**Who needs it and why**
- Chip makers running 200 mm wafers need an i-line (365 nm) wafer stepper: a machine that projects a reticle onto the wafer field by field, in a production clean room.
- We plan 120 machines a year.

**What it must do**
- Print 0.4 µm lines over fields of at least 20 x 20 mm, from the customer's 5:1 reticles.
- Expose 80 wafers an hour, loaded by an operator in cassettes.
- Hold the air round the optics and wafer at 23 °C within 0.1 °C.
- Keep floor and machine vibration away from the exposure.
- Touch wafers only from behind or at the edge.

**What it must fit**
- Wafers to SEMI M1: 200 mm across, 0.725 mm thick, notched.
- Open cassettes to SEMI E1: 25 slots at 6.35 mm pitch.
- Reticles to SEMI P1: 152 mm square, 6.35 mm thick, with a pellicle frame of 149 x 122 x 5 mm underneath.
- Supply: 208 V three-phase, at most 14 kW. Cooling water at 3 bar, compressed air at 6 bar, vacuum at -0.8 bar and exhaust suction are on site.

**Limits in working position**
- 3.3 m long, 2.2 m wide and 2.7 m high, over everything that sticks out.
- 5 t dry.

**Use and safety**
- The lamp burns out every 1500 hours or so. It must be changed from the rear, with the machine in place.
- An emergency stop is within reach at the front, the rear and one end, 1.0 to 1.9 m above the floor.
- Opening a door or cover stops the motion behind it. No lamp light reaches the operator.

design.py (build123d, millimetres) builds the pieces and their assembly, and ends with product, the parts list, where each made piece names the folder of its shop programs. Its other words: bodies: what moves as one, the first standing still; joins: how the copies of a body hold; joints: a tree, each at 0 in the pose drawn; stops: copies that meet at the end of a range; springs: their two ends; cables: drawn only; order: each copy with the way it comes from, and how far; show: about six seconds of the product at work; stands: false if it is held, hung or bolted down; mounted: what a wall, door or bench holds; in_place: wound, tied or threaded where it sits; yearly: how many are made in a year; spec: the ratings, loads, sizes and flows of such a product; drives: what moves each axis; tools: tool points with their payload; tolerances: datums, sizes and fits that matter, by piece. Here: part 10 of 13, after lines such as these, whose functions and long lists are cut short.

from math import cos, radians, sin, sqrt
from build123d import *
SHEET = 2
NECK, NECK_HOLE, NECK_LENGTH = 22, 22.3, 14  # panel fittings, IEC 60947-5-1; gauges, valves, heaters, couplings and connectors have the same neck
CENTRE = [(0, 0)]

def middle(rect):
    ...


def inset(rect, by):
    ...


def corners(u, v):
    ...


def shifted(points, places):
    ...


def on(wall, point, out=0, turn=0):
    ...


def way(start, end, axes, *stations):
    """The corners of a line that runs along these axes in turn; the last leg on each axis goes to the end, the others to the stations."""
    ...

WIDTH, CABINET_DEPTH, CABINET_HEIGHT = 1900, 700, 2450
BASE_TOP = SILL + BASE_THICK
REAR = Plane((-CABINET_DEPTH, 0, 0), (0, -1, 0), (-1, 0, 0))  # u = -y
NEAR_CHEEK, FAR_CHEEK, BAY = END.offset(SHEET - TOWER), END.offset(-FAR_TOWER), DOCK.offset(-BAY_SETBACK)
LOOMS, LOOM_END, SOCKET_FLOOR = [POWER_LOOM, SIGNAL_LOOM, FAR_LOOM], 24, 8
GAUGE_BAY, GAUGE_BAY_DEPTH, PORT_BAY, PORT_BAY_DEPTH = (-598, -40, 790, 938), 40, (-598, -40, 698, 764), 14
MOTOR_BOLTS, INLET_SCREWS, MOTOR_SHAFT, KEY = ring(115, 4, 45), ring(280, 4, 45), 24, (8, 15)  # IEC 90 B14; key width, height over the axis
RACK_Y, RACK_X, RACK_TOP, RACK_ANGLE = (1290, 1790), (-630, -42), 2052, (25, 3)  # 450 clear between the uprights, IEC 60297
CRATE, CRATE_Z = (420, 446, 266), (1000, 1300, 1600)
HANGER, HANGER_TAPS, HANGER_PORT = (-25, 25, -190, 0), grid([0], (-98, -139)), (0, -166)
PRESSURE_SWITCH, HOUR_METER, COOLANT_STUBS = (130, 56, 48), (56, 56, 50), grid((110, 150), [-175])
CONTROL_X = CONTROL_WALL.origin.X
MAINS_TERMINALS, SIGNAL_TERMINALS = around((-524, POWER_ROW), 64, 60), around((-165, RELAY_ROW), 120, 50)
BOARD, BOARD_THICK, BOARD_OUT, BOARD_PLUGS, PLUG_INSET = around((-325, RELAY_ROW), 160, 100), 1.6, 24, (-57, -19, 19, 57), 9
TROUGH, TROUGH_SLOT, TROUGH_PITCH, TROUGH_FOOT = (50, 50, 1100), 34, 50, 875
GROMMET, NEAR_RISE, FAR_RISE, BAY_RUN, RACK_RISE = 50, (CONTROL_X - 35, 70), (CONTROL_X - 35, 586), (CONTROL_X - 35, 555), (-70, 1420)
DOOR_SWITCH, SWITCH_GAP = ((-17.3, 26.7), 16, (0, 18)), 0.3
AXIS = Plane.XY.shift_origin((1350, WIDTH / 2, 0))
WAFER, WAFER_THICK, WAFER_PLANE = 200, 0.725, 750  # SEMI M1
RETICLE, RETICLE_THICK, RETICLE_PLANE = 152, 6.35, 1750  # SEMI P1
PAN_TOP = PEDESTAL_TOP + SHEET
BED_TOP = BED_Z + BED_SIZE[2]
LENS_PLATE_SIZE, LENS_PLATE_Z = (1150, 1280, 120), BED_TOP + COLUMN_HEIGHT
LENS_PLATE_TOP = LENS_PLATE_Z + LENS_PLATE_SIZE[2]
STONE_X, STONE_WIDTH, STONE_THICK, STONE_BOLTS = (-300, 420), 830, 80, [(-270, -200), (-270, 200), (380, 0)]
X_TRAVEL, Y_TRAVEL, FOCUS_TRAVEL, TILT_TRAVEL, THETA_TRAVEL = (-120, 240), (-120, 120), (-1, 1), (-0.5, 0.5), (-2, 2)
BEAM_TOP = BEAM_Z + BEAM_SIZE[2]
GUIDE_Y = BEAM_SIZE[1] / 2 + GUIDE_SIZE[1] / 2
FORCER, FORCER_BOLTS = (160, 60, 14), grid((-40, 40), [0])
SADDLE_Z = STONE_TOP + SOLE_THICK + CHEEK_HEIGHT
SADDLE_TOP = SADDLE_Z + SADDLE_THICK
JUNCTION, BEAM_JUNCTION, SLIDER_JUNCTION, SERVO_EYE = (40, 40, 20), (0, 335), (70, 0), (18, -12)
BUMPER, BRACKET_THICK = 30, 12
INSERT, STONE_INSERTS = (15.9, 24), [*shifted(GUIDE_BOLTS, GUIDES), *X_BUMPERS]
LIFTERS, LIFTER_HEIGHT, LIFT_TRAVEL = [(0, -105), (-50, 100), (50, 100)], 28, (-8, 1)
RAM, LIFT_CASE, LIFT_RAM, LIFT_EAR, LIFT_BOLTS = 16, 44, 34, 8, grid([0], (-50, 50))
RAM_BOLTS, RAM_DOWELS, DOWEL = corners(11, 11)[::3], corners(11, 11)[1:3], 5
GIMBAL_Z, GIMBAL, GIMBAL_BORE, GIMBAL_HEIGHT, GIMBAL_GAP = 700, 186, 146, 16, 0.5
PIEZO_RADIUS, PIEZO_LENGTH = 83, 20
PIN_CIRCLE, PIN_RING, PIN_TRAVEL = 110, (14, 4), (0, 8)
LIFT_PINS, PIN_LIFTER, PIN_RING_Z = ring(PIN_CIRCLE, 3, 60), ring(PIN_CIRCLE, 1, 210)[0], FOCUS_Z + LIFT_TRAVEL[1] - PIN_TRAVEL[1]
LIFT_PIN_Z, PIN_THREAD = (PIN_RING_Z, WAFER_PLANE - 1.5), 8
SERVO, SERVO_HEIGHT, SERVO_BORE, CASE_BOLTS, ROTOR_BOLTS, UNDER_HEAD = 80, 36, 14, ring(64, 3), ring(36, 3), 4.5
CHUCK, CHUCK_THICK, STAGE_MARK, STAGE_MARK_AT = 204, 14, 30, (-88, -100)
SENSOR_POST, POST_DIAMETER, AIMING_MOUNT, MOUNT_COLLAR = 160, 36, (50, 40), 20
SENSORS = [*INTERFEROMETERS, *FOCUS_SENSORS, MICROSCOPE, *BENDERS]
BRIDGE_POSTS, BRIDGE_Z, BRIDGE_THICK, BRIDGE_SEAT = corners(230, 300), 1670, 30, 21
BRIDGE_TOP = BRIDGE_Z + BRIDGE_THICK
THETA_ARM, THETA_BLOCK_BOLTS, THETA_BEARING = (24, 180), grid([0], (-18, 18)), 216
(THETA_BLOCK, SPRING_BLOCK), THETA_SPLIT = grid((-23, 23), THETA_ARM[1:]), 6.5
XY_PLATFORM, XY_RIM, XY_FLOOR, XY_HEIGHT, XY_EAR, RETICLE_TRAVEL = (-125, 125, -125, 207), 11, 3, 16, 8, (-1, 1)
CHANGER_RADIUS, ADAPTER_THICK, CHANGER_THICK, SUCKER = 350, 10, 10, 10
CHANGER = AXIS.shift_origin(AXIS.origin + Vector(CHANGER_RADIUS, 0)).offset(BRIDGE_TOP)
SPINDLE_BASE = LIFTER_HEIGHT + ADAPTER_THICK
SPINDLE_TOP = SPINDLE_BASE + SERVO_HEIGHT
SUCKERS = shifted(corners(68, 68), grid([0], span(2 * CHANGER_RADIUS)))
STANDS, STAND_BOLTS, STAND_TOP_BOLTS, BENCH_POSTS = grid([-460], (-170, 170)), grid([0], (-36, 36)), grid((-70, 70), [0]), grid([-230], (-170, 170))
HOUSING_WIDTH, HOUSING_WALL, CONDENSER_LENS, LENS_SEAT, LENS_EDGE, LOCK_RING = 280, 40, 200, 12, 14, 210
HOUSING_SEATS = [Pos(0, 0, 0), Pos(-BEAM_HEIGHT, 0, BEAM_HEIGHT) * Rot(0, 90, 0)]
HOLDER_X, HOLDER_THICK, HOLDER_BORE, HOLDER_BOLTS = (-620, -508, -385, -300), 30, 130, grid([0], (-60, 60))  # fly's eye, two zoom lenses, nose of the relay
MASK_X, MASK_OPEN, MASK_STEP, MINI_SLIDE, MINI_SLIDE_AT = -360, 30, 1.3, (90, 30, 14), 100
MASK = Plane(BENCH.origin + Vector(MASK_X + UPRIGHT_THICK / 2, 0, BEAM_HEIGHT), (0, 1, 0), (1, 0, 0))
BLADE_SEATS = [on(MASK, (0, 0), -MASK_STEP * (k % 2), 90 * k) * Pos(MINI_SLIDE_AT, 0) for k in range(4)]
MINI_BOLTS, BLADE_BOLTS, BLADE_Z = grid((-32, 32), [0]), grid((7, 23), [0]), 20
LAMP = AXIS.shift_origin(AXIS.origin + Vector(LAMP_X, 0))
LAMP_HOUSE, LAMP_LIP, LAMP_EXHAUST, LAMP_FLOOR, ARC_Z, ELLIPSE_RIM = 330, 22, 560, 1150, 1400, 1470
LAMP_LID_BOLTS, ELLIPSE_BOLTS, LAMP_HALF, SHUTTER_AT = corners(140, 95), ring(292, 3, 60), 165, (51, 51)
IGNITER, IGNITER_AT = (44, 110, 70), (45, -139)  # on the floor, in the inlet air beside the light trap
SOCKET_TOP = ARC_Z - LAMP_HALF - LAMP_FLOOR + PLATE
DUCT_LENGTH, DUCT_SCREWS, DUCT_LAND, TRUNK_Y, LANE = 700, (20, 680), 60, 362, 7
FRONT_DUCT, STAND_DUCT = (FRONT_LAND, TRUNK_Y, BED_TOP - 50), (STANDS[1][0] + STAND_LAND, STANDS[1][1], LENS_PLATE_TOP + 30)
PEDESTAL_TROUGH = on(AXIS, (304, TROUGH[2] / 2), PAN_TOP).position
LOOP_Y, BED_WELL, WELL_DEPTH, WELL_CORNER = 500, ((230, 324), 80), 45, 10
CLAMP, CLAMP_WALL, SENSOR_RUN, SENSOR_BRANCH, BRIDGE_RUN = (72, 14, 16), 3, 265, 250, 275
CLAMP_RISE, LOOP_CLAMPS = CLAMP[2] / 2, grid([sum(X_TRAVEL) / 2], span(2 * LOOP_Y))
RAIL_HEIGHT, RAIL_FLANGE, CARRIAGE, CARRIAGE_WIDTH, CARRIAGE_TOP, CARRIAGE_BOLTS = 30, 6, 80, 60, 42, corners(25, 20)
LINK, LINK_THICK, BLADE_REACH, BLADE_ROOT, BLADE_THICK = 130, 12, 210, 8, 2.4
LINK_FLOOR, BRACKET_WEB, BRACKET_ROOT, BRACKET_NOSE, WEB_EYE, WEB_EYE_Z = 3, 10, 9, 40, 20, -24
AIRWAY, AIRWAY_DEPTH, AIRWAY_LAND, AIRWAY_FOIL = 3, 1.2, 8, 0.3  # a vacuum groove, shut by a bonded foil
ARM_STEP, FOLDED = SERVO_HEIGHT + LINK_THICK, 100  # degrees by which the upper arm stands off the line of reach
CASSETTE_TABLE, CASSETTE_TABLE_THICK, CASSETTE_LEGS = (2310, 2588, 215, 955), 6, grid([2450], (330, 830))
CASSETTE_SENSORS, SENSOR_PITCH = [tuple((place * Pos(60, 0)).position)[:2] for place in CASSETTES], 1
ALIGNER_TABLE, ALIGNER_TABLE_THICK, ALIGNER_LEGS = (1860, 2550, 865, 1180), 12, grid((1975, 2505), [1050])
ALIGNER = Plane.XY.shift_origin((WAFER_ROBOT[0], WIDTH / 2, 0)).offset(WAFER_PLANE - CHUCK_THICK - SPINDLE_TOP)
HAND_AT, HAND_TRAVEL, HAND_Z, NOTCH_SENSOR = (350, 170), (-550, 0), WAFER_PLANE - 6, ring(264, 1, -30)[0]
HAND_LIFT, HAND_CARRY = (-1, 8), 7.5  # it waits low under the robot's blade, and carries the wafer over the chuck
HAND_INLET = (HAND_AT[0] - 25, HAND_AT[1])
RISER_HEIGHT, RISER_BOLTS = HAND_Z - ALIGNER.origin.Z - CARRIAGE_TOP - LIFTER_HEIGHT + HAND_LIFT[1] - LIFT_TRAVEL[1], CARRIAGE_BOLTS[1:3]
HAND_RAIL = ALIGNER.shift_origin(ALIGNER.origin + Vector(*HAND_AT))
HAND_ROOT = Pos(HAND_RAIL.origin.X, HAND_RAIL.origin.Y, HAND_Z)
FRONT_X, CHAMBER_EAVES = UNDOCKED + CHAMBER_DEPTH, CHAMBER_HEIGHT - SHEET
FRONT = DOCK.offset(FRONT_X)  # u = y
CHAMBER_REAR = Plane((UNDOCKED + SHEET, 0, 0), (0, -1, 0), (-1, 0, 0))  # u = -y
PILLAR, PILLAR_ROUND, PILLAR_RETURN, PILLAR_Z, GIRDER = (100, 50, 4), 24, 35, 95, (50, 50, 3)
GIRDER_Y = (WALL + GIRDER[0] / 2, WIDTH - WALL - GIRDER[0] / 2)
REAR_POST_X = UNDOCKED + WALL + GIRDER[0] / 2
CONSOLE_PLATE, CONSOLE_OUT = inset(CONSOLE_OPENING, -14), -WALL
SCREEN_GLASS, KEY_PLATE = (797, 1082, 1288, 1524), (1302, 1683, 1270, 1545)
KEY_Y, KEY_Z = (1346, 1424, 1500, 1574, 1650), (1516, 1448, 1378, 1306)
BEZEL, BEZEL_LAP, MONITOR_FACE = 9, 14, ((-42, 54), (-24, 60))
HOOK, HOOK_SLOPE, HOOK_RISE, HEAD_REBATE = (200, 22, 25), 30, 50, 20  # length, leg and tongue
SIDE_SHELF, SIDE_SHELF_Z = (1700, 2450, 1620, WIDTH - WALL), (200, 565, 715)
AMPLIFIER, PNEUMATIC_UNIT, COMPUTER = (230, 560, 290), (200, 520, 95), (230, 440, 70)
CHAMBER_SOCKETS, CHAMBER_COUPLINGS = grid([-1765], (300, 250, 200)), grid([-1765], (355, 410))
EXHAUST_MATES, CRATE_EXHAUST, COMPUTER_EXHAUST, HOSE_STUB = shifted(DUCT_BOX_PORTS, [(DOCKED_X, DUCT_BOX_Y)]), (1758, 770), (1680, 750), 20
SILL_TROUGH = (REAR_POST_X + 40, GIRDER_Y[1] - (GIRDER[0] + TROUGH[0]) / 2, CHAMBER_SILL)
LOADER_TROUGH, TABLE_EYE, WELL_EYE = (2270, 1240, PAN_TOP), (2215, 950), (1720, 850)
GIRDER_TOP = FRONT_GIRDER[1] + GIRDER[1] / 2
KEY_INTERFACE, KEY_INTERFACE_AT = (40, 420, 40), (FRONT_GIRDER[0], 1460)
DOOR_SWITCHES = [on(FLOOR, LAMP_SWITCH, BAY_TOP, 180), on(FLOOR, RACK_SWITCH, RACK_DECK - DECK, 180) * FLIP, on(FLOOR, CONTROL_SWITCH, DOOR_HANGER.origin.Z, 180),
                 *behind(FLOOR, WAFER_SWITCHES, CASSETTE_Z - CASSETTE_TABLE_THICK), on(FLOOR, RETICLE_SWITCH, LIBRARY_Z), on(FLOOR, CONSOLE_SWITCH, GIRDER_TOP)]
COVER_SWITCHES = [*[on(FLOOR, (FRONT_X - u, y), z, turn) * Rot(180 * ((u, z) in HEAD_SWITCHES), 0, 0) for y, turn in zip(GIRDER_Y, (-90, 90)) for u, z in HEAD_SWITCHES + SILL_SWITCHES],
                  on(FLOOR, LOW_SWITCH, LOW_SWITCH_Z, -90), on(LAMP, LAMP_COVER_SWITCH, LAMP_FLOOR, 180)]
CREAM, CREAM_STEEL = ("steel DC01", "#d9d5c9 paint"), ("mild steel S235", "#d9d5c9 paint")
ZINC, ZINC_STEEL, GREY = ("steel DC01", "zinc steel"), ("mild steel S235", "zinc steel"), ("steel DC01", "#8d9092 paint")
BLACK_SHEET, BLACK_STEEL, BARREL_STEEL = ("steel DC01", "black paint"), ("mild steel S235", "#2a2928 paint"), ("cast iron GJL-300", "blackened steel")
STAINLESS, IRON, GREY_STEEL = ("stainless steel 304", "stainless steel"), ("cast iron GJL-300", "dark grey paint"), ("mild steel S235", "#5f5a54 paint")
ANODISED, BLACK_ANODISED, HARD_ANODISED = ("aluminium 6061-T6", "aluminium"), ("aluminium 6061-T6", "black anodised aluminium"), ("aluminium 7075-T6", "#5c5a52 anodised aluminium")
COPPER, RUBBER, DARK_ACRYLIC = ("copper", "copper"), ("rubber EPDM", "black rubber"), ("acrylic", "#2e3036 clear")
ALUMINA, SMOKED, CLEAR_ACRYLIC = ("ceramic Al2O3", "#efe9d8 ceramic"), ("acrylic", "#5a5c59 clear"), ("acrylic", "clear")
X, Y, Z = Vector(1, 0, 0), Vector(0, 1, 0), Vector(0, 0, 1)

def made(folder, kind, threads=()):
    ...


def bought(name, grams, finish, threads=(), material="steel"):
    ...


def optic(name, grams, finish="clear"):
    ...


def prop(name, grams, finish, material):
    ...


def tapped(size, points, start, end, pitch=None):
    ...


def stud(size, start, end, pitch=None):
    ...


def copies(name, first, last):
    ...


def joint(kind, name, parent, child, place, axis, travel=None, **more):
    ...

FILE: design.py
def robot_joints(name, seats, travel):
    return [joint("slide", f"{name} lift", "frame", f"{name} carriage", seats[0], Z, travel),
            joint("hinge", f"{name} shoulder", f"{name} carriage", f"{name} upper arm", seats[0], Z, (-170, 170)),
            joint("hinge", f"{name} elbow", f"{name} upper arm", f"{name} forearm", seats[1], Z, (-140, 200)),
            joint("hinge", f"{name} wrist", f"{name} forearm", f"{name} blade", seats[2], Z, (-120, 120))]  # a straight reach takes -100 to 70


def reach(name, heading, bend=FOLDED):
    """The arm's joints when its blade points along the heading and the upper arm stands off it by bend."""
    return {f"{name} shoulder": heading + bend - FOLDED, f"{name} elbow": 2 * (FOLDED - bend), f"{name} wrist": bend - FOLDED}


def loom(diameter, ends, bottom, turns, out):
    """A cable to the chamber, hung in turns between its gland and its parking socket."""
    (start, top), (end, _) = ends
    mid, radius = (start + end) / 2, (end - start) / 2
    way = [([LOOM_END, start, top], [1, 0, 0])]
    for turn in range(turns):
        x = out + (diameter + 2) * turn
        way += [([x, start, top - radius], [0, 0, -1]), ([x, start, bottom + radius], [0, 0, -1]), ([x, mid, bottom], [0, 1, 0]),
                ([x, end, bottom + radius], [0, 0, 1]), ([x, end, top - radius], [0, 0, 1]), ([x + diameter, mid, top], [0, -1, 0])]
    way[-1] = ([SOCKET_FLOOR, end, top], [-1, 0, 0])
    return {"d": diameter, "finish": "#dcdcdc plastic", "through": [["frame", *point] for point in way]}


# ---- Cables, hoses and tubes. A kind is (diameter, least radius, finish); a station is (body, point, direction).
MAINS, FEEDER, POWER, THIN_POWER = [(size, 3 * size, "black rubber") for size in (14, 10, 8, 6)]  # 4 x 6, three single cores of 6, 4 x 1.5 and 3 x 1.5 mm2
LAMP_LEAD, EARTH_WIRE, DATA, SIGNAL = (8, 24, "red rubber"), (5, 15, "green plastic"), (8, 24, "light grey plastic"), (4, 12, "grey plastic")
MOTOR_CABLE, FORMED_TUBE, CAPILLARY, RELIEF_LINE = (6, 18, "orange plastic"), (4, 12, "stainless steel"), (3, 14, "copper"), (10, 30, "copper")
WATER_HOSE, DRAIN_HOSE, COOLANT_HOSE, AIR_MAIN, AIR_TUBE = (16, 160, "black rubber"), (12, 120, "white plastic"), (6, 60, "white plastic"), (6, 60, "blue plastic"), (4, 40, "blue plastic")
BEADED_LEAD = (8, 24, "#e8e4d8 ceramic")  # 16 mm2 of nickel-plated strand in ceramic beads, for the heat and light of the arc
CRATE_HOSE, COMPUTER_HOSE = (75, 750, "aluminium"), (50, 500, "aluminium")


def strung(kind, stations):
    through = [[body, *[[round(value, 3) + 0 for value in Vector(item)] for item in (point, direction)]] for body, point, direction in stations]
    return {"d": kind[0], "finish": kind[2], "through": through}


def rounded(points, radius, body="frame", place=Pos()):
    """The stations of a line that takes these corners at a radius."""
    points = [(place * Pos(point)).position for point in points]
    ways = [(end - start).normalized() for start, end in zip(points, points[1:])]
    stations = [(body, points[0], ways[0])]
    for k, corner in enumerate(points[1:-1], 1):
        reach = min(radius, *[(points[i] - corner).length * (0.98 if i in (0, len(ways)) else 0.49) for i in (k - 1, k + 1)])
        stations += [(body, corner - ways[k - 1] * reach, ways[k - 1]), (body, corner + ways[k] * reach, ways[k])]
    return [*stations, (body, points[-1], ways[-1])]


def cable(kind, start, end, axes, *stations, body="frame", tail=()):
    """Laid square on one body; a tail carries it on to another."""
    return strung(kind, [*rounded([*way(start, end, axes, *stations)[:-1], end], kind[1], body), *tail])


def hose(kind, *stations, body="frame"):
    return strung(kind, [(body, *station) for station in stations])


def hoop(kind, start, end, out, body="frame"):
    """A half turn between two ports that face the same way."""
    start, end = Vector(start), Vector(end)
    ahead = (end - start).dot(out)
    crown = (start + end) / 2 + out * (1.2 * kind[1] + abs(ahead) / 2)
    return hose(kind, (start, out), (crown, (end - start - out * ahead).normalized()), (end, -out), body=body)


def upper(rect, aside=0, out=35):
    """A terminal on top of a unit on the control wall."""
    return CONTROL_X - out, aside - middle(rect)[0], rect[3]


def lower(rect, aside=0, out=35):
    return *upper(rect, aside, out)[:2], rect[2]


def strip(side, way_number):
    """A way of the signal terminals, on their two decks in turn."""
    return side(SIGNAL_TERMINALS, 10 * way_number - 55, 24 + 20 * (way_number % 2))


def plug(number):
    return (upper if number > 4 else lower)(inset(BOARD, PLUG_INSET), -BOARD_PLUGS[(number - 1) % 4], BOARD_OUT + BOARD_THICK + 5)


def neck(wall, point, out=0, aside=(0, 0)):
    """The inner end of a panel fitting."""
    return on(wall, shifted([point], [aside])[0], out - NECK_LENGTH).position


def gauge_port(point, aside=(0, 0)):
    return neck(REAR, point, SHEET - GAUGE_BAY_DEPTH, aside)


def cheek_port(point, aside):
    return on(NEAR_CHEEK, shifted([point], [aside])[0], NECK_LENGTH - SHEET).position


def on_base(place, x, y, z):
    return place[0] + x, place[1] + y, BASE_TOP + z


def switch_lead(number):
    return (DOOR_SWITCHES[number] * Pos(DOOR_SWITCH[0][0], 0, 10)).position


def cover_lead(number, aside=0):
    return (COVER_SWITCHES[number] * Pos(DOOR_SWITCH[0][0], aside, 9)).position


def cover_chain(first, side):
    """From switch to switch, tied along the girders and the rear post of one side."""
    y, x = WIDTH / 2 + side * (WIDTH / 2 - GIRDER_Y[0] - GIRDER[0] / 2 + 3), REAR_POST_X + GIRDER[0] / 2 + 3
    links = [cable(SIGNAL, cover_lead(first + one, 4 * side), cover_lead(first + other, -4 * side), "yxy", y - 4 * side) for one, other in ((0, 1), (1, 2), (4, 3))]
    return [*links, cable(SIGNAL, cover_lead(first + 2, 4 * side), cover_lead(first + 3, 4 * side), "yxzxy", y, x)]


def instrument_port(hanger, tap, aside, side):
    """On the top (side 1) or the bottom (side -1) of an instrument."""
    return on(hanger, (aside, HANGER_TAPS[tap][1] + side * HOUR_METER[1] / 2), 20).position


def crate_plug(crate, number):
    return RACK_X[0] + CRATE[0], RACK_RISE[1] + 30 * (number // 2), CRATE_Z[crate] + 80 * (number % 2 - 0.5)


def amplifier_plug(number):
    return middle(SIDE_SHELF)[0] + 260 - 20 * number, middle(SIDE_SHELF)[1] - AMPLIFIER[0] / 2, SIDE_SHELF_Z[0] + 30


def amplifier_inlet(number):
    return middle(SIDE_SHELF)[0] - AMPLIFIER[1] / 2, SILL_TROUGH[1] + 13 * number - 7, SIDE_SHELF_Z[0] + 30


def valve_port(number):
    return middle(SIDE_SHELF)[0] + 220 - 10 * number, middle(SIDE_SHELF)[1] - PNEUMATIC_UNIT[0] / 2, SIDE_SHELF_Z[1] + 15


def valve_inlet(number):
    return middle(SIDE_SHELF)[0] - PNEUMATIC_UNIT[1] / 2, amplifier_inlet(number)[1] - LANE, SIDE_SHELF_Z[1] + 15


def computer_plug(number):
    return middle(SIDE_SHELF)[0] + COMPUTER[1] / 2, SIDE_SHELF[2] + 40 + 20 * number, SIDE_SHELF_Z[2] + 20


def exhaust_end(shelf, unit, stub):
    return middle(SIDE_SHELF)[0] - unit[1] / 2 - HOSE_STUB, middle(SIDE_SHELF)[1] + stub[0], SIDE_SHELF_Z[shelf] + stub[1]


def under_console(rect):
    return FRONT_X - 58, middle(rect)[0], rect[2] + BEZEL_LAP


def interface_plug(number):
    return KEY_INTERFACE_AT[0] - KEY_INTERFACE[0] / 2, KEY_INTERFACE_AT[1] + 200 - 20 * number, GIRDER_TOP + 25


def key_lead(point):
    """Rises from the interface beside the column of keys, the higher ones further back."""
    y, z = point
    start = (FRONT_X - NECK_LENGTH - 14 - (z - KEY_Z[-1]) / 14, max(y, KEY_PLATE[0] + 16) - 26, GIRDER_TOP + KEY_INTERFACE[2])
    return cable(SIGNAL, start, neck(FRONT, point, CONSOLE_OUT + SHEET), "zyx")


def link_weave(robot, rotors, link, aside):
    """Up through a servo's hollow shaft, through the three eyes of the link, and into the next servo."""
    path = way((0, aside, 10), (LINK, aside, ARM_STEP + 8), "zxzxz", ARM_STEP + 12, LINK / 2, SERVO_HEIGHT - 12)
    return rounded(path, 12, f"{robot} {('upper arm', 'forearm')[link]}", rotors[link])


def lift_loop(robot, anchor, travel, width=135):
    """Hangs from the mast, and rises to the lift's carriage."""
    anchor, drop = Vector(anchor), travel[1] + width / 2
    return [("frame", anchor - Z * travel[1], -Z), ("frame", anchor + Y * width / 2 - Z * drop, Y),
            ("frame", anchor + Y * width - Z * (travel[1] + 5), Z), (f"{robot} carriage", anchor + Y * width, Z)]


def robot_cable(robot, seat, anchor, travel):
    return [*lift_loop(robot, anchor, travel), (f"{robot} carriage", Vector(seat) + (SERVO / 2, 0, 10), -X)]

def robot_tube(robot, seat, rotors, anchor, travel):
    eye, blade = Vector(seat) + Z * WEB_EYE_Z, (rotors[2] * Pos(0, 0, SERVO_HEIGHT)).position
    return [*lift_loop(robot, anchor, travel), *rounded([eye + X * SERVO / 2, eye, seat], 12, f"{robot} carriage"),
            *link_weave(robot, rotors, 0, 0), *link_weave(robot, rotors, 1, 0), (f"{robot} blade", blade, Z)]


def hand_loop(anchor, body, port):
    """Hangs from the aligner's table, and rises past its edge."""
    beside = Vector(port.X, ALIGNER_TABLE[3] + 15, port.Z)
    return [("frame", Vector(anchor) + (0, 45, -280), Y), (body, beside - 100 * Z, Z), (body, beside - 45 * Z, Z), (body, port, -Y)]


def motor_plug(rail, travel):
    return on(rail, (travel[0] - CARRIAGE / 2 - 30, 20), 25).position


def body_point(point, z, aside=(0, 0)):
    return on(AXIS, shifted([point], [aside])[0], z).position


def lane(number):
    """The place of a line in a trough: across it, and from its floor."""
    return LANE * (number % 5 - 2), 11 + LANE * (number // 5)


def laid(kind, points, end, axes, *stations, head=(), tail=()):
    """A line that follows the points, and then runs square to its end."""
    return strung(kind, [*head, *rounded([*points[:-1], *way(points[-1], end, axes, *stations)], kind[1]), *tail])


def to_front_duct(kind, number):
    """From the side rack across to the foot of the front duct; this span hangs free, so that the body floats."""
    (across, depth), x, z = lane(number), 2100 - 20 * (number % 5), FRONT_DUCT[2] - 40 - 20 * (number // 5)
    start = (x + 10, *valve_port(0)[1:]) if kind is AIR_TUBE else (x, amplifier_plug(0)[1], z)
    foot = body_point(FRONT_DUCT[:2], z, (depth, across))
    return way(start, foot, "yzyx", SIDE_SHELF[2] - 20) if kind is AIR_TUBE else way(start, foot, "yx")


def sensor_lead(number, point, aside, axes, *stations):
    """Out of the front duct, and along the underside of the lens plate."""
    across = lane(number)[0]
    return laid(SIGNAL, to_front_duct(SIGNAL, number), body_point(point, MOUNT_TOP, aside), "zyz" + axes,
                LENS_PLATE_Z - 85 + across, AXIS.origin.Y + SENSOR_RUN + across, LENS_PLATE_Z - CLAMP_RISE, *stations)


def upper_lead(kind, number, end, axes, *stations, tail=()):
    """Through all three ducts; the axes begin with the rise in the last."""
    (across, depth), points = lane(number), to_front_duct(kind, number)
    foot = body_point(STAND_DUCT[:2], LENS_PLATE_TOP + depth, (TROUGH[1] - LANE - depth, across))
    return laid(kind, [*points[:-1], *way(points[-1], foot, "zxyx", STAND_FRONT + across)], end, axes, *stations, tail=tail)


def bridge_lead(kind, number, end, axes, *stations, tail=()):
    across = lane(number)[0]
    return upper_lead(kind, number, end, "zxy" + axes, STAND_FRONT + 14 - across, AXIS.origin.Y + BRIDGE_RUN + across, *stations, tail=tail)


def to_pedestal_trough(kind, number):
    (across, depth), column, y = lane(number), number % 5, SIDE_SHELF[2] + 30 + 20 * (number // 5)
    start = (valve_inlet(0)[0], y, SIDE_SHELF_Z[1] + 10 + 5 * column) if kind is AIR_TUBE else (amplifier_inlet(0)[0], y, SIDE_SHELF_Z[0] + 120 - 20 * column)
    return way(start, (PEDESTAL_TROUGH.X + across, y, PAN_TOP + depth), "xz")


def from_coupling(number, aside, y, z):
    """The head of a hose, and its corners from the chamber's rear down into the sill trough."""
    x = SILL_TROUGH[0] + 20
    return [("frame", neck(CHAMBER_REAR, CHAMBER_COUPLINGS[number], 0, aside), X)], [(x, y, CHAMBER_COUPLINGS[number][1] - 130), (x, y, z)]


def air_supply(number):
    head, points = from_coupling(1, (5 - 10 * number, 0), valve_inlet(number)[1], SILL_TROUGH[2] + LANE)
    return laid(AIR_MAIN, points, valve_inlet(number), "xzx", SIDE_SHELF[0] - 30, head=head)


def coolant_line(number, side, way_number):
    across, depth = lane(number)
    head, points = from_coupling(0, corners(5, 5)[3 - number], SILL_TROUGH[1] + LANE - across - 1, PAN_TOP + depth)
    return laid(COOLANT_HOSE, points, beam_anchor(side, way_number), "xyzx", PEDESTAL_TROUGH.X + across, head=head, tail=beam_loop(side, way_number))


def stage_line(kind, number, side, way_number):
    return laid(kind, to_pedestal_trough(kind, number), beam_anchor(side, way_number), "yzx", tail=beam_loop(side, way_number))


def bed_lead(kind, number, side, way_number, end, axes, *stations):
    """Up through a well and its clamp, and on behind the stone."""
    anchor = beam_anchor(side, way_number)
    return laid(kind, to_pedestal_trough(kind, number), end, "yzx" + axes, anchor.Y, anchor.Z, AXIS.origin.X + STONE_X[0] - 28 - LANE * way_number, *stations)


def beam_anchor(side, number):
    return body_point((sum(X_TRAVEL) / 2, side * (LOOP_Y + LANE * (number - 2))), BED_TOP + CLAMP_RISE)


def forcer_port(side, x):
    return body_point((x, side * (GUIDE_Y + FORCER[1] / 2)), BEAM_TOP - FORCER[2] / 2)


def beam_loop(side, number):
    """Rolls on the bed beside the stone. Three ways serve the forcer at that end of the beam, and the others its junction."""
    anchor = beam_anchor(side, number)
    if number < 3:
        end = forcer_port(side, 15 * number - 60)
    else:
        end = body_point((10 * number - 45, side * (BEAM_JUNCTION[1] + JUNCTION[1] / 2)), BEAM_TOP + BRACKET_THICK + 12)
    bight, radius = AXIS.origin.X - 190, (end.Z - anchor.Z) / 2
    return [("frame", (bight, anchor.Y, anchor.Z), -X), ("frame", (bight - radius, anchor.Y, anchor.Z + radius), Z),
            ("x beam", (end.X - 70, anchor.Y, end.Z), X), ("x beam", (end.X, anchor.Y - side * 70, end.Z), -side * Y), ("x beam", end, -side * Y)]


def slider_port(x, y, rise=10):
    return body_point(SLIDER_JUNCTION, SADDLE_TOP + rise, (x, y))


def beam_port(side, y, face=1):
    return body_point((face * JUNCTION[0] / 2, side * BEAM_JUNCTION[1] + y), BEAM_TOP + BRACKET_THICK + 12)


def slider_loop(number):
    start, end = beam_port(1, LANE * (number - 2)), slider_port(LANE * (2 - number), -JUNCTION[1] / 2)
    reach, bight = 200 + LANE * number, -140
    return [("x beam", start, X), ("x beam", body_point((reach, 230), start.Z), -Y), ("y slider", body_point((reach, bight), start.Z), -Y),
            ("y slider", body_point((140, bight - 55 - LANE * number), SADDLE_TOP), -X), ("y slider", (end.X, AXIS.origin.Y + bight, end.Z), Y), ("y slider", end, Y)]


def coolant_loop(number):
    """From the near junction round the back of the slider, into the end of its forcer."""
    start, end = beam_port(-1, -LANE * number, -1), body_point((LANE * number - 27, FORCER[0] / 2), SADDLE_Z - FORCER[2] / 2)
    reach, bight = -170 - LANE * number, 140
    return [("x beam", start, -X), ("x beam", body_point((reach, -230), start.Z), Y), ("y slider", body_point((reach, bight), start.Z), Y),
            ("y slider", body_point((-100, bight + 70 + LANE * number), end.Z), X), ("y slider", (end.X, AXIS.origin.Y + bight, end.Z), -Y), ("y slider", end, -Y)]


def igniter_port(x, y, rise=IGNITER[2]):
    return on(LAMP, IGNITER_AT, LAMP_FLOOR + rise).position + (x, y)


def slide_plug(number):
    return (BLADE_SEATS[number] * Pos(38, 0, MINI_SLIDE[2])).position


def riser(kind, port, out, point, top, body):
    """From the slider's junction up through the focus plate."""
    return strung(kind, [("y slider", port, out), (body, body_point(point, top - GIMBAL_HEIGHT), Z), (body, body_point(point, top), Z)])


def changer_tube(start, end, axes, *stations, rise=0):
    top = SPINDLE_TOP + CHANGER_THICK
    return cable(FORMED_TUBE, on(CHANGER, start, top + rise).position, on(CHANGER, end, top).position, axes, *stations, body="changer arm")


WAFER_ANCHORS, RETICLE_ANCHORS = [(x, 450, 530) for x in (2205, 2195)], [(x, 120, 1490) for x in (2175, 2165)]  # cable, tube
HAND_ANCHORS = [(x, 1110, 590) for x in (2195, 2205)]
HAND_PLUG, HAND_PORT = on(HAND_RAIL, (0, LIFT_CASE / 2), CARRIAGE_TOP + RISER_HEIGHT + 8).position, (HAND_ROOT * Pos(HAND_INLET[0] - HAND_AT[0], 30, BLADE_ROOT / 2)).position
ALIGNER_LOOP = [("frame", Vector(*TABLE_EYE, ALIGNER.origin.Z - 20) + 5 * Y, Z), ("frame", on(ALIGNER, (0, 80), 30).position, -X), ("frame", on(ALIGNER, (-SERVO, 40), 35).position, -Y),
                ("aligner head", on(ALIGNER, (-SERVO / 2, 0), SPINDLE_BASE - AIRWAY).position, X)]

MOUNT_TOP, (INNER_PAD, OUTER_PAD) = LENS_PLATE_Z - SENSOR_POST + MOUNT_COLLAR, SUCKERS[-2:]
STAND_FRONT, BENCH_RUN, SLIDE_RUNS = AXIS.origin.X + STAND_DUCT[0] + 78, slide_plug(3).Z, [MASK.origin.X + x for x in (80, 87, 94, 28)]
MARK_LEAD = [("wafer table", body_point(STAGE_MARK_AT, GIMBAL_Z + 30, (0, -STAGE_MARK / 2)), -Y), ("y slider", body_point((-88, -160), GIMBAL_Z), -Z),
             ("y slider", body_point((-70, -115), SADDLE_TOP + 8), Y), ("y slider", body_point((-30, -65), SADDLE_TOP + 8), X), ("y slider", slider_port(-20, -6, 8), X)]
NECK_THREAD, POST_STUD = stud(NECK, 0, -NECK_LENGTH), stud(12, -3, -18)
CARRIAGE_THREADS = tapped(6, CARRIAGE_BOLTS, CARRIAGE_TOP, CARRIAGE_TOP - 10)
LOCK_RING_SEATS = [{**thread, **{end: list((seat * Pos(*thread[end])).position) for end in ("from", "to")}}
                   for seat in HOUSING_SEATS for thread in tapped(LOCK_RING, CENTRE, HOUSING_WALL, LENS_SEAT + LENS_EDGE - 2)]
ELEMENTS = {cell: f"{name} lens group-1" for cell, name in enumerate(("Exit", "Middle", "Entry"), 1)}
JETTED = {"Air foot-1": (1, 4), "Air foot-2": (5, 8), "Slider sole-1": (9, 14), "Slider cheek-1": (15, 18), "Slider cheek-2": (19, 22)}
HELD_OPTICS = ["Fly eye-1", *copies("Zoom lens", 1, 2), "Relay lens-1"]
SENSOR_HEADS = [*copies("Interferometer", 1, 3), *copies("Focus sensor", 1, 2), "Alignment microscope-1"]
COVER_NAMES = ("upper", "window", "lens", "rear", "stage")
COVERS = ["Upper cover-1", "Window cover-1", "Lens cover-1", "Lens cover-3", "Stage cover-1", "Upper cover-2", "Window cover-2", "Lens cover-2", "Lens cover-4", "Stage cover-2"]
OFF_RIGHT, OFF_LEFT = [Vector(0, side * cos(radians(HOOK_SLOPE)), sin(radians(HOOK_SLOPE))) for side in (1, -1)]  # a cover is lifted off along its hook
FIELD, COVER_AWAY, PIN_RISE = 22, 1500, LIFT_PIN_Z[1] + PIN_TRAVEL[1] - WAFER_PLANE
HAND_RISE = HAND_Z + BLADE_THICK + HAND_CARRY - WAFER_PLANE
RETICLE_PICK = RETICLE_PLANE + RETICLE_THICK + SUCKER - BRIDGE_TOP - SPINDLE_TOP

product = {
    "name": "i-line wafer stepper",
    "yearly": 120,
    "pieces": {
        "Cabinet base": made("cabinet_base", CREAM_STEEL),
        "Near post": made("near_post", CREAM_STEEL),
        "Far post": made("far_post", CREAM_STEEL),
        "Return riser": made("return_riser", CREAM),
        "Breaker plate": made("breaker_plate", CREAM),
        "Cross rail": made("cross_rail", CREAM_STEEL),
        "Mixing deck": made("mixing_deck", CREAM),
        "Partition": made("partition", CREAM),
        "Cooler deck": made("cooler_deck", CREAM),
        "Blower deck": made("blower_deck", CREAM),
        "Near ceiling": made("near_ceiling", CREAM),
        "Rack deck": made("rack_deck", CREAM),
        "Rack upright": made("rack_upright", ("mild steel S235", "#6b7040 paint")),
        "Far ceiling": made("far_ceiling", CREAM),
        "Return duct": made("return_duct", CREAM),
        "Bay skin": made("bay_skin", CREAM),
        "Port bay": made("port_bay", CREAM),
        "Rear seat frame": made("rear_seat_frame", CREAM),
        "Gauge bay": made("gauge_bay", CREAM),
        "Rear frame": made("rear_frame", CREAM),
        "Near skin": made("near_skin", CREAM),
        "Far seat frame": made("far_seat_frame", CREAM),
        "Far skin": made("far_skin", CREAM),
        "Return manifold": made("return_manifold", CREAM),
        "Collar 125": made("collar_125", CREAM),
        "Collar 75": made("collar_75", CREAM),
        "Collar 100": made("collar_100", CREAM),
        "Collar 150": made("collar_150", CREAM),
        "Port box": made("port_box", CREAM),
        "Collar 38": made("collar_38", CREAM),
        "Collar 50": made("collar_50", CREAM),
        "Branch box": made("branch_box", CREAM),
        "Branch box side": made("branch_box_side", CREAM),
        "Shelf": made("shelf", CREAM),
        "Duct box wall": made("duct_box_wall", CREAM),
        "Duct box floor": made("duct_box_floor", CREAM),
        "Duct box lid": made("duct_box_lid", CREAM),
        "Near light strip": made("near_light_strip", STAINLESS),
        "Far light strip": made("far_light_strip", STAINLESS),
        "Stage duct": made("stage_duct", CREAM),
        "Stage duct neck": made("stage_duct_neck", CREAM),
        "Exhaust collector": made("exhaust_collector", CREAM),
        "Lamp duct": made("lamp_duct", CREAM),
        "Exhaust bulkhead": made("exhaust_bulkhead", CREAM),
        "Instrument hanger": made("instrument_hanger", CREAM_STEEL),
        "Cable trough": made("cable_trough", CREAM),
        "Vent guard": made("vent_guard", CREAM),
        "Exhaust riser": made("exhaust_riser", CREAM_STEEL),
        "Exhaust branch": made("exhaust_branch", CREAM_STEEL),
        "Piano hinge frame leaf": bought("piano hinge 1428 x 15", 900, "stainless steel"),
        "Piano hinge door leaf": bought("piano hinge 1428 x 15", 900, "stainless steel"),
        "Lamp door": made("lamp_door", CREAM),
        "Control door": made("control_door", CREAM),
        "Hinge frame leaf": bought("weld-on hinge 66 x 8", 25, "stainless steel"),
        "Hinge door leaf": bought("weld-on hinge 66 x 8", 15, "stainless steel"),
        "Door pull": made("door_pull", CREAM),
        "Levelling foot": bought("anchored levelling foot M16, base 60", 420, "blackened steel", stud(16, 34, 116)),
        "Caster fork": bought("stem caster 60, M12, 250 kg", 380, "blackened steel", stud(12, 0, 14)),
        "Caster wheel": bought("stem caster 60, M12, 250 kg", 120, "#20262c plastic", material="PA6"),
        "Condenser": bought("water-cooled shell condenser 7 kW", 14000, "dark grey paint"),
        "Screw M6x10": {"bought": "ISO4762 M6x10"},
        "Compressor": bought("hermetic scroll compressor 208 V 1.5 kW, on four isolating grommets with spacer sleeves", 27000, "black paint"),
        "Coolant unit": bought("coolant circulator with tank and pump, 208 V 200 W", 32000, "stainless steel"),
        "Lamp supply": bought("arc lamp power supply 208 V 2.2 kW", 24000, "dark grey paint"),
        "Breaker": bought("moulded-case breaker, 3 poles, 208 V 30 A", 1400, "black plastic", material="PA6"),
        "Temperature controller": bought("three-loop temperature controller 24 V 15 W", 2600, "light grey paint"),
        "Drain pan": made("drain_pan", STAINLESS),
        "Corner bar": made("corner_bar", STAINLESS),
        "Splash guard": made("splash_guard", CREAM),
        "Suction lagging": bought("slit closed-cell foam pipe lagging 18 x 9", 18, "black rubber", material="foam"),
        "Cooler fins": made("cooler_fins", ("aluminium 1050-H14", "aluminium")),
        "Cooler end plate": made("cooler_end_plate", STAINLESS),
        "Cooler tube": made("cooler_tube", COPPER),
        "Return bend": made("return_bend", COPPER),
        "Discharge pipe": made("discharge_pipe", COPPER),
        "Liquid pipe": made("liquid_pipe", COPPER),
        "Liquid riser": made("liquid_riser", COPPER),
        "Suction elbow": made("suction_elbow", COPPER),
        "Suction riser": made("suction_riser", COPPER),
        "Suction pipe": made("suction_pipe", COPPER),
        "Drain spigot": made("drain_spigot", STAINLESS),
        "Expansion valve": bought("thermostatic expansion valve R-407C, brazing ends 10 and 16", 320, "brass", material="brass"),
        "Filter drier": bought("filter drier, copper brazing ends 10", 400, "black paint", material="copper"),
        "Fresh air filter": bought("activated carbon cartridge 100 x 70", 260, "dark grey plastic", material="PP"),
        "Panel screw": {"bought": "ISO7045 M4x8", "finish": "stainless steel"},
        "Air heater": bought("finned air heater 208 V 1 kW with thermal cut-out", 700, "stainless steel", NECK_THREAD),
        "Panel nut": bought("panel nut M22 x 1.5", 10, "zinc steel", tapped(NECK, CENTRE, 0, 5)),
        "Scroll motor cheek": made("scroll_motor_cheek", CREAM_STEEL),
        "Scroll wrapper": made("scroll_wrapper", CREAM),
        "Scroll inlet cheek": made("scroll_inlet_cheek", CREAM),
        "Blower flange": made("blower_flange", CREAM_STEEL),
        "Blower motor": bought("induction motor IEC 90S B14, 208 V 1.5 kW", 15700, "grey paint", tapped(8, MOTOR_BOLTS, 0, -28)),
        "Blower motor shaft": bought("induction motor IEC 90S B14, 208 V 1.5 kW", 300, "steel", tapped(8, CENTRE, 50, 18)),
        "Impeller hub": made("impeller_hub", ZINC_STEEL),
        "Impeller back": made("impeller_back", ZINC),
        "Impeller vane": made("impeller_vane", ZINC),
        "Impeller shroud": made("impeller_shroud", ZINC),
        "Hub washer": made("hub_washer", ZINC),
        "Inlet ring": made("inlet_ring", ZINC),
        "Rack side": made("rack_side", GREY),
        "Rack duct": made("rack_duct", GREY),
        "Rack duct lid": made("rack_duct_lid", GREY),
        "Foil elbow": bought("aluminium foil duct elbow 75, taped on", 60, "chrome", material="aluminium"),
        "Card crate": bought("19 inch 6U card crate with supply and fans, 208 V 400 W", 19000, "aluminium"),
        "Outer rack door": made("outer_rack_door", CREAM),
        "Slim hinge frame leaf": bought("piano hinge 1428 x 8", 350, "stainless steel"),
        "Slim hinge door leaf": bought("piano hinge 1428 x 8", 350, "stainless steel"),
        "Inner rack door": made("inner_rack_door", CREAM),
        "Flush latch": bought("snap-in flush slam latch", 45, "#b4b7b9 plastic", material="PA6"),
        "Key lock": bought("snap-in quarter-turn cam lock with key", 30, "chrome"),
        "Lock cam": bought("snap-in quarter-turn cam lock with key", 32, "chrome"),
        "Near top floor": made("near_top_floor", CREAM),
        "Rear top seat frame": made("rear_top_seat_frame", CREAM),
        "Far top floor": made("far_top_floor", CREAM),
        "Filter deck": made("filter_deck", CREAM),
        "Lamp air plate": made("lamp_air_plate", CREAM),
        "Cross duct": made("cross_duct", CREAM),
        "Rear top frame": made("rear_top_frame", CREAM),
        "Near top skin": made("near_top_skin", CREAM),
        "Far top skin": made("far_top_skin", CREAM),
        "Cabinet roof": made("cabinet_roof", CREAM),
        "Near ledge": made("near_ledge", CREAM),
        "Far ledge": made("far_ledge", CREAM),
        "Chemical filter": bought("V-bank activated carbon filter 540 x 520 x 150, 0.67 m2 of bed", 12000, "dark grey paint"),
        "Near outlet plate": made("near_outlet_plate", CREAM),
        "Long collar 125": made("long_collar_125", CREAM),
        "Far outlet plate": made("far_outlet_plate", CREAM),
        "Thumb screw": bought("knurled thumb screw M4 x 8", 9, "stainless steel", stud(4, 0, -8)),
        "Sensor plate": made("sensor_plate", CREAM),
        "Probe gland": bought("gland with Pt100 air probe", 40, "#3a4658 plastic", NECK_THREAD, "PA6"),
        "Loom gland": bought("cable gland M22", 20, "light grey plastic", NECK_THREAD, "PA6"),
        "Dock seal": made("dock_seal", RUBBER),
        "Gauge plate": made("gauge_plate", ("steel DC01", "#3b382f paint")),
        "Pressure gauge": bought("panel pressure gauge 50", 130, "#dcdcdc paint", NECK_THREAD),
        "Air regulator": bought("precision air regulator 0 to 7 bar", 260, "black plastic", NECK_THREAD),
        "Air valve": bought("panel stop valve 1/4", 220, "black plastic", NECK_THREAD),
        "Bulkhead union": bought("bulkhead union 3/8", 80, "stainless steel", NECK_THREAD),
        "Blanking plug": bought("blanking plug M22", 8, "white plastic", NECK_THREAD, "PA6"),
        "Water coupling": bought("cooling water hose coupling 1/2", 240, "#3a1712 paint", NECK_THREAD),
        "Stop switch": bought("emergency stop switch with guard ring, 2 NC, 24 V 3 A", 110, "aluminium", NECK_THREAD),
        "Stop button": bought("emergency stop switch with guard ring, 2 NC, 24 V 3 A", 25, "#8e1420 plastic", material="PC"),
        "Breaker cover": made("breaker_cover", CREAM),
        "Breaker hood": made("breaker_hood", CREAM),
        "Breaker escutcheon": bought("door-coupled rotary breaker handle", 150, "#55575a plastic", NECK_THREAD, "PA6"),
        "Breaker handle": bought("door-coupled rotary breaker handle", 70, "black plastic", material="PA6"),
        "Handle guard": made("handle_guard", ("PC", "clear")),
        "Relay panel": made("relay_panel", CREAM),
        "Control panel": made("control_panel", CREAM),
        "Chiller panel": made("chiller_panel", CREAM),
        "Sight pane": made("sight_pane", DARK_ACRYLIC),
        "Coolant panel": made("coolant_panel", CREAM),
        "Rear filter panel": made("rear_filter_panel", CREAM),
        "Duct panel": made("duct_panel", CREAM),
        "Exhaust panel": made("exhaust_panel", CREAM),
        "Cable panel": made("cable_panel", CREAM),
        "Cable curtain": made("cable_curtain", RUBBER),
        "Cheek cover": made("cheek_cover", CREAM),
        "Intake grille": made("intake_grille", CREAM),
        "Rack panel": made("rack_panel", CREAM),
        "Filter panel": made("filter_panel", CREAM),
        "Blower panel": made("blower_panel", CREAM),
        "Cooler panel": made("cooler_panel", CREAM),
        "Mixing panel": made("mixing_panel", CREAM),
        "Blanking plate": made("blanking_plate", CREAM),
        "Power panel": made("power_panel", CREAM),
        "Low door": made("low_door", CREAM),
        "Door grille": made("door_grille", CREAM),
        "Switch pane": made("switch_pane", DARK_ACRYLIC),
        "Outrigger": made("outrigger", GREY_STEEL),
        "Long beam": made("long_beam", GREY_STEEL),
        "Cross beam": made("cross_beam", GREY_STEEL),
        "Pedestal pad": made("pedestal_pad", GREY_STEEL),
        "Floor pan": made("floor_pan", GREY_STEEL),
        "Wafer mast": made("wafer_mast", GREY_STEEL),
        "Reticle mast": made("reticle_mast", GREY_STEEL),
        "Aligner table": made("aligner_table", GREY_STEEL),
        "Table leg": made("table_leg", GREY_STEEL),
        "Cassette table": made("cassette_table", GREY_STEEL),
        "Isolator": bought("self-levelling active air isolator, 900 kg at 4.5 bar", 19000, "black paint"),
        "Bed casting": made("bed_casting", IRON),
        "Laser head": bought("two-frequency helium-neon laser head 15 V 35 W", 3400, "light grey paint"),
        "Stage stone": made("stage_stone", ("granite", "#2c2d30 granite")),
        "Stone insert": bought("threaded insert for granite, M8, 16 x 24", 28, "stainless steel", tapped(8, CENTRE, 0, 4 - INSERT[1]), "stainless steel"),
        "Body duct": made("body_duct", ZINC),
        "Cable clamp": bought("hinged flat cable clamp 66, stud M6", 14, "light grey plastic", stud(6, 0, -8), "PA6"),
        "Stage mark": bought("fiducial plate with illuminance sensor, 24 V", 55, "stainless steel", stud(6, 0, -8), "aluminium"),
        "Loader plenum": made("loader_plenum", CREAM),
        "Screw M12x45": {"bought": "ISO4762 M12x45"},
        "Yaw guide": made("yaw_guide", ("stainless steel 420", "stainless steel")),
        "Screw M8x30": {"bought": "ISO4762 M8x30"},
        "Motor track": bought("ironless linear motor 120 N, 48 V", 1640, "nickel"),
        "Screw M6x20": {"bought": "ISO4762 M6x20"},
        "Stage bumper": bought("polyurethane-sleeved stop 30 x 30 with limit switch, 24 V, M8", 60, "black plastic", stud(8, 0, -10)),
        "Air foot": made("air_foot", HARD_ANODISED),
        "Restrictor": bought("jewel orifice insert 2 x 2, bore 0.15", 0.05, "brass", material="brass"),
        "Slider sole": made("slider_sole", HARD_ANODISED),
        "Stage beam": made("stage_beam", ALUMINA),
        "Motor forcer": bought("ironless linear motor 120 N, 48 V", 600, "black paint", tapped(6, FORCER_BOLTS, 0, -11)),
        "Forcer bracket": made("forcer_bracket", ANODISED),
        "Screw M6x80": {"bought": "ISO4762 M6x80"},
        "Slider cheek": made("slider_cheek", HARD_ANODISED),
        "Slider saddle": made("slider_saddle", ANODISED),
        "Screw M6x110": {"bought": "ISO4762 M6x110"},
        "Lifter case": bought("guided voice coil actuator 50 N, stroke 9, with balance spring, 24 V", 150, "nickel", stud(6, 0, -10)),
        "Lifter ram": bought("guided voice coil actuator 50 N, stroke 9, with balance spring, 24 V", 30, "steel", tapped(4, CENTRE, LIFTER_HEIGHT, LIFTER_HEIGHT - 10)),
        "Lift table case": bought("voice coil lift actuator on crossed rollers, 50 N, stroke 9, with balance spring, 24 V", 220, "nickel"),
        "Lift table ram": bought("voice coil lift actuator on crossed rollers, 50 N, stroke 9, with balance spring, 24 V", 70, "steel", tapped(4, RAM_BOLTS, LIFTER_HEIGHT, LIFTER_HEIGHT - 10)),
        "Wafer table": made("wafer_table", ANODISED),
        "Servo case": bought("flat servo 80 with crossed rollers and encoder, 48 V 40 W", 520, "black paint", tapped(4, CASE_BOLTS, 0, 10)),
        "Servo rotor": bought("flat servo 80 with crossed rollers and encoder, 48 V 40 W", 160, "steel", tapped(4, ROTOR_BOLTS, SERVO_HEIGHT, SERVO_HEIGHT - 10)),
        "Screw M4x12": {"bought": "ISO4762 M4x12"},
        "Gimbal ring": made("gimbal_ring", ANODISED),
        "Flexure half": bought("cantilever flexure pivot 5/16 inch", 3, "stainless steel", material="stainless steel"),
        "Preload spring": made("preload_spring", ("spring steel", "steel")),
        "Piezo case": bought("piezo screw actuator M10 x 1 with thread lock, stroke 4, 50 N, 48 V", 9, "stainless steel", stud(10, -PIEZO_LENGTH, -3)),
        "Piezo tip": bought("piezo screw actuator M10 x 1 with thread lock, stroke 4, 50 N, 48 V", 0.9, "steel"),
        "Focus plate": made("focus_plate", ANODISED),
        "Bar mirror": optic("glass-ceramic bar mirror 280 x 25 x 25", 440, "chrome"),
        "Lift pin": made("lift_pin", STAINLESS, stud(4, 0, PIN_THREAD)),
        "Pin ring": made("pin_ring", STAINLESS, tapped(4, LIFT_PINS, PIN_RING[1], 0)),
        "Wafer chuck": made("wafer_chuck", ("ceramic Al2O3", "#3a3a3c ceramic")),
        "Wafer": prop("silicon wafer 200", 53, "#6f7890 paint", "glass"),
        "Column": made("column", IRON),
        "Lens plate": made("lens_plate", IRON, tapped(12, SENSORS, 0, 23) + tapped(12, BRIDGE_POSTS, LENS_PLATE_SIZE[2], LENS_PLATE_SIZE[2] - 26)),
        "Sensor post": made("sensor_post", ("nickel alloy Invar", "steel"), POST_STUD),
        "Interferometer": bought("three-beam plane mirror interferometer with receivers, 15 V, on an aiming mount with clamp collar", 1000, "stainless steel"),
        "Focus sensor": bought("oblique light height sensor head, 24 V, on an aiming mount with clamp collar", 500, "black paint"),
        "Alignment microscope": bought("off-axis alignment microscope with camera, 12 V, on an aiming mount with clamp collar", 1050, "black paint"),
        "Reticle microscope": bought("reticle alignment microscope with camera, 12 V", 500, "black paint"),
        "Beam bender": bought("bender or splitter cube 25, on an aiming mount with clamp collar and pedestal M8", 500, "stainless steel", stud(8, AIMING_MOUNT[1], AIMING_MOUNT[1] + 12)),
        "Stage junction": bought("distributor for 50 cores and 8 tubes", 60, "black plastic", stud(6, 0, -8), "PA6"),
        "Dose sensor": bought("i-line photodiode sensor on a post, 24 V", 160, "black paint", stud(6, 0, -10), "aluminium"),
        "Lower barrel": made("lower_barrel", BARREL_STEEL),
        "Upper barrel": made("upper_barrel", BARREL_STEEL),
        "Lens cell": made("lens_cell", ("brass CC754S", "blackened steel")),
        "Entry lens group": optic("coated i-line lens group 240 of 8 elements, ground to the prescription", 22000),
        "Middle lens group": optic("coated i-line lens group 240 of 10 elements, ground to the prescription", 32700),
        "Exit lens group": optic("coated i-line lens group 240 of 12 elements, ground to the prescription", 22100),
        "Barrel cap": made("barrel_cap", BLACK_ANODISED),
        "Aperture stop": made("aperture_stop", BLACK_SHEET),
        "Bridge post": made("bridge_post", ("nickel alloy Invar", "steel"), POST_STUD),
        "Reticle bridge": made("reticle_bridge", BLACK_ANODISED, tapped(12, BENCH_POSTS, BRIDGE_THICK, 0)),
        "Reticle table": made("reticle_table", HARD_ANODISED),
        "Theta block": made("theta_block", BLACK_ANODISED),
        "Reticle stage base": bought("open-frame xy actuator stage with piezo motors and a slewing ring, aperture 200, travel 2, 50 N, 48 V", 1200, "black paint", material="aluminium"),
        "Reticle x frame": bought("open-frame xy actuator stage with piezo motors and a slewing ring, aperture 200, travel 2, 50 N, 48 V", 700, "black paint", material="aluminium"),
        "Reticle y frame": bought("open-frame xy actuator stage with piezo motors and a slewing ring, aperture 200, travel 2, 50 N, 48 V", 1400, "black paint", tapped(4, shifted(THETA_BLOCK_BOLTS, [THETA_BLOCK, SPRING_BLOCK]), XY_HEIGHT, XY_HEIGHT - 10), "aluminium"),
        "Theta ring": bought("open-frame xy actuator stage with piezo motors and a slewing ring, aperture 200, travel 2, 50 N, 48 V", 330, "steel"),
        "Reticle chuck": made("reticle_chuck", ANODISED),
        "Reticle": prop("quartz reticle 6025", 320, "clear", "glass"),
        "Servo adapter": made("servo_adapter", ANODISED),
        "Changer arm": made("changer_arm", BLACK_ANODISED),
        "Vacuum pad": bought("vacuum pad 10 with self-closing valve, M4", 5, "black plastic", stud(4, 0, -8)),
        "Hand valve": bought("twin latching vacuum solenoid valve, 24 V, hollow stud M6", 45, "black plastic", stud(6, 0, -8), "aluminium"),
        "Bench stand": made("bench_stand", IRON),
        "Optical bench": made("optical_bench", BLACK_ANODISED),
        "Mirror housing": made("mirror_housing", ("aluminium A356", "#55524c paint"), LOCK_RING_SEATS),
        "Condenser lens": optic("coated i-line condenser lens 200", 2200),
        "Collimator": optic("coated quartz collimator 100, f 92, with a flange of 200", 1300),
        "Lock ring": made("lock_ring", ANODISED, stud(LOCK_RING, 0, 12)),
        "Fold mirror": optic("dichroic mirror 300 x 274 x 15, 365 nm", 2800, "chrome"),
        "Mirror clip": made("mirror_clip", STAINLESS),
        "Turret upright": made("turret_upright", BLACK_ANODISED),
        "Aperture turret": made("aperture_turret", STAINLESS),
        "Masking upright": made("masking_upright", BLACK_ANODISED),
        "Blade slide": bought("miniature motor slide actuator, stroke 30, 20 N, 24 V", 140, "black paint", tapped(4, MINI_BOLTS, 0, 9)),
        "Blade carriage": bought("miniature motor slide actuator, stroke 30, 20 N, 24 V", 25, "steel", tapped(4, BLADE_BOLTS, BLADE_Z, BLADE_Z - 9)),
        "Masking blade": made("masking_blade", STAINLESS),
        "Optic holder": made("optic_holder", BLACK_ANODISED),
        "Band filter": optic("interference filter 365 nm, 200 x 14", 1000),
        "Fly eye": optic("fly's eye lens array 6 x 6, mounted", 850),
        "Zoom lens": optic("coated i-line biconvex lens 130", 480),
        "Relay lens": optic("coated i-line relay lens 130 of 7 elements, ground to the prescription", 6300),
        "Lamp exhaust": bought("semi-rigid aluminium foil duct 100, 0.85 m, taped on", 250, "chrome", material="aluminium"),
        "Pick off": {**optic("quartz beam sampler 116 x 96 x 1, 1% at 45 degrees, in its mount", 700), "threads": tapped(6, HOLDER_BOLTS, 0, 18)},
        "Lamp house floor": made("lamp_house_floor", BLACK_STEEL),
        "Lamp house wall": made("lamp_house_wall", BLACK_SHEET),

        "Lamp house side": made("lamp_house_side", BLACK_SHEET),
        "Ellipse shelf": made("ellipse_shelf", BLACK_SHEET),
        "Lamp house lid": made("lamp_house_lid", BLACK_STEEL),
        "Ellipse mirror": optic("elliptical cold mirror 265", 1100, "chrome"),
        "Mercury lamp": bought("short-arc mercury lamp 27 V 2000 W", 420, "clear", stud(8, -LAMP_HALF, -LAMP_HALF - 15), "glass"),
        "Shutter vane": made("shutter_vane", ("aluminium 5052-H32", "aluminium")),
        "Lamp cover": made("lamp_cover", BLACK_SHEET),
        "Light trap": made("light_trap", BLACK_SHEET),
        "Lamp igniter": bought("series igniter for arc lamps, 100 A, pulse 20 kV", 800, "aluminium"),
        "Lamp stage": bought("ceramic arc lamp socket 100 A on a three-axis micrometer stage with locks, travel 6", 1280, "black paint", tapped(8, CENTRE, -SOCKET_TOP, 18 - SOCKET_TOP), "aluminium"),
        "Lamp thermostat": bought("thermal cut-out 90 C with hand reset, 24 V, stud M4", 12, "nickel", stud(4, 0, -6)),
        "Illuminator hood": made("illuminator_hood", ("aluminium 5052-H32", "black anodised aluminium")),
        "Hood cap": made("hood_cap", ("aluminium 5052-H32", "black anodised aluminium")),
        "Service hatch": made("service_hatch", ("aluminium 5052-H32", "black anodised aluminium")),
        "Wafer lift rail": bought("ball screw actuator with braked servo motor, 48 V 100 W", 2600, "aluminium"),
        "Actuator carriage": bought("ball screw actuator with braked servo motor, 48 V 100 W", 450, "steel", CARRIAGE_THREADS),
        "Wafer lift bracket": made("wafer_lift_bracket", ANODISED),
        "Arm link": made("arm_link", ANODISED),
        "Wafer blade": made("wafer_blade", ALUMINA),
        "Wafer blade foil": made("wafer_blade_foil", STAINLESS),
        "Reticle lift rail": bought("ball screw actuator with braked servo motor, 48 V 100 W", 5200, "aluminium"),
        "Reticle lift bracket": made("reticle_lift_bracket", ANODISED),
        "Reticle blade": made("reticle_blade", ALUMINA),
        "Reticle blade foil": made("reticle_blade_foil", STAINLESS),
        "Aligner chuck": made("aligner_chuck", HARD_ANODISED),
        "Notch sensor": bought("through-beam wafer edge sensor, 24 V", 120, "black plastic", stud(6, 0, -10)),
        "Hand rail": bought("ball screw actuator with braked servo motor, 48 V 100 W", 4200, "aluminium"),
        "Hand riser": made("hand_riser", ANODISED),
        "Send in hand": made("send_in_hand", HARD_ANODISED),
        "Hand foil": made("hand_foil", STAINLESS),
        "Cassette nest": made("cassette_nest", ("acetal (POM)", "black plastic")),
        "Cassette sensor": bought("capacitive proximity sensor M12 x 1, 24 V", 25, "nickel", stud(12, -1, -CASSETTE_TABLE_THICK, SENSOR_PITCH)),
        "Wafer cassette": prop("open wafer cassette 200, 25 slots", 600, "white plastic", "PP"),
        "Pillar": made("pillar", CREAM_STEEL),
        "Side girder": made("side_girder", CREAM_STEEL),
        "Rear post": made("rear_post", CREAM_STEEL),
        "Cross girder": made("cross_girder", CREAM_STEEL),
        "Front girder": made("front_girder", CREAM_STEEL),
        "Library post": made("library_post", CREAM_STEEL),
        "Sole plate": made("sole_plate", CREAM_STEEL),
        "Side seat frame": made("side_seat_frame", CREAM),
        "Front side frame": made("front_side_frame", CREAM),
        "Side shelf": made("side_shelf", CREAM),
        "Library deck": made("library_deck", CREAM_STEEL),
        "Front seat frame": made("front_seat_frame", ("steel DC01", "#4a4740 paint")),
        "Console plate": made("console_plate", CREAM),
        "Keyboard well": made("keyboard_well", CREAM),
        "Fascia": made("fascia", CREAM),
        "Console door": made("console_door", CREAM),
        "Chamber roof": made("chamber_roof", CREAM),
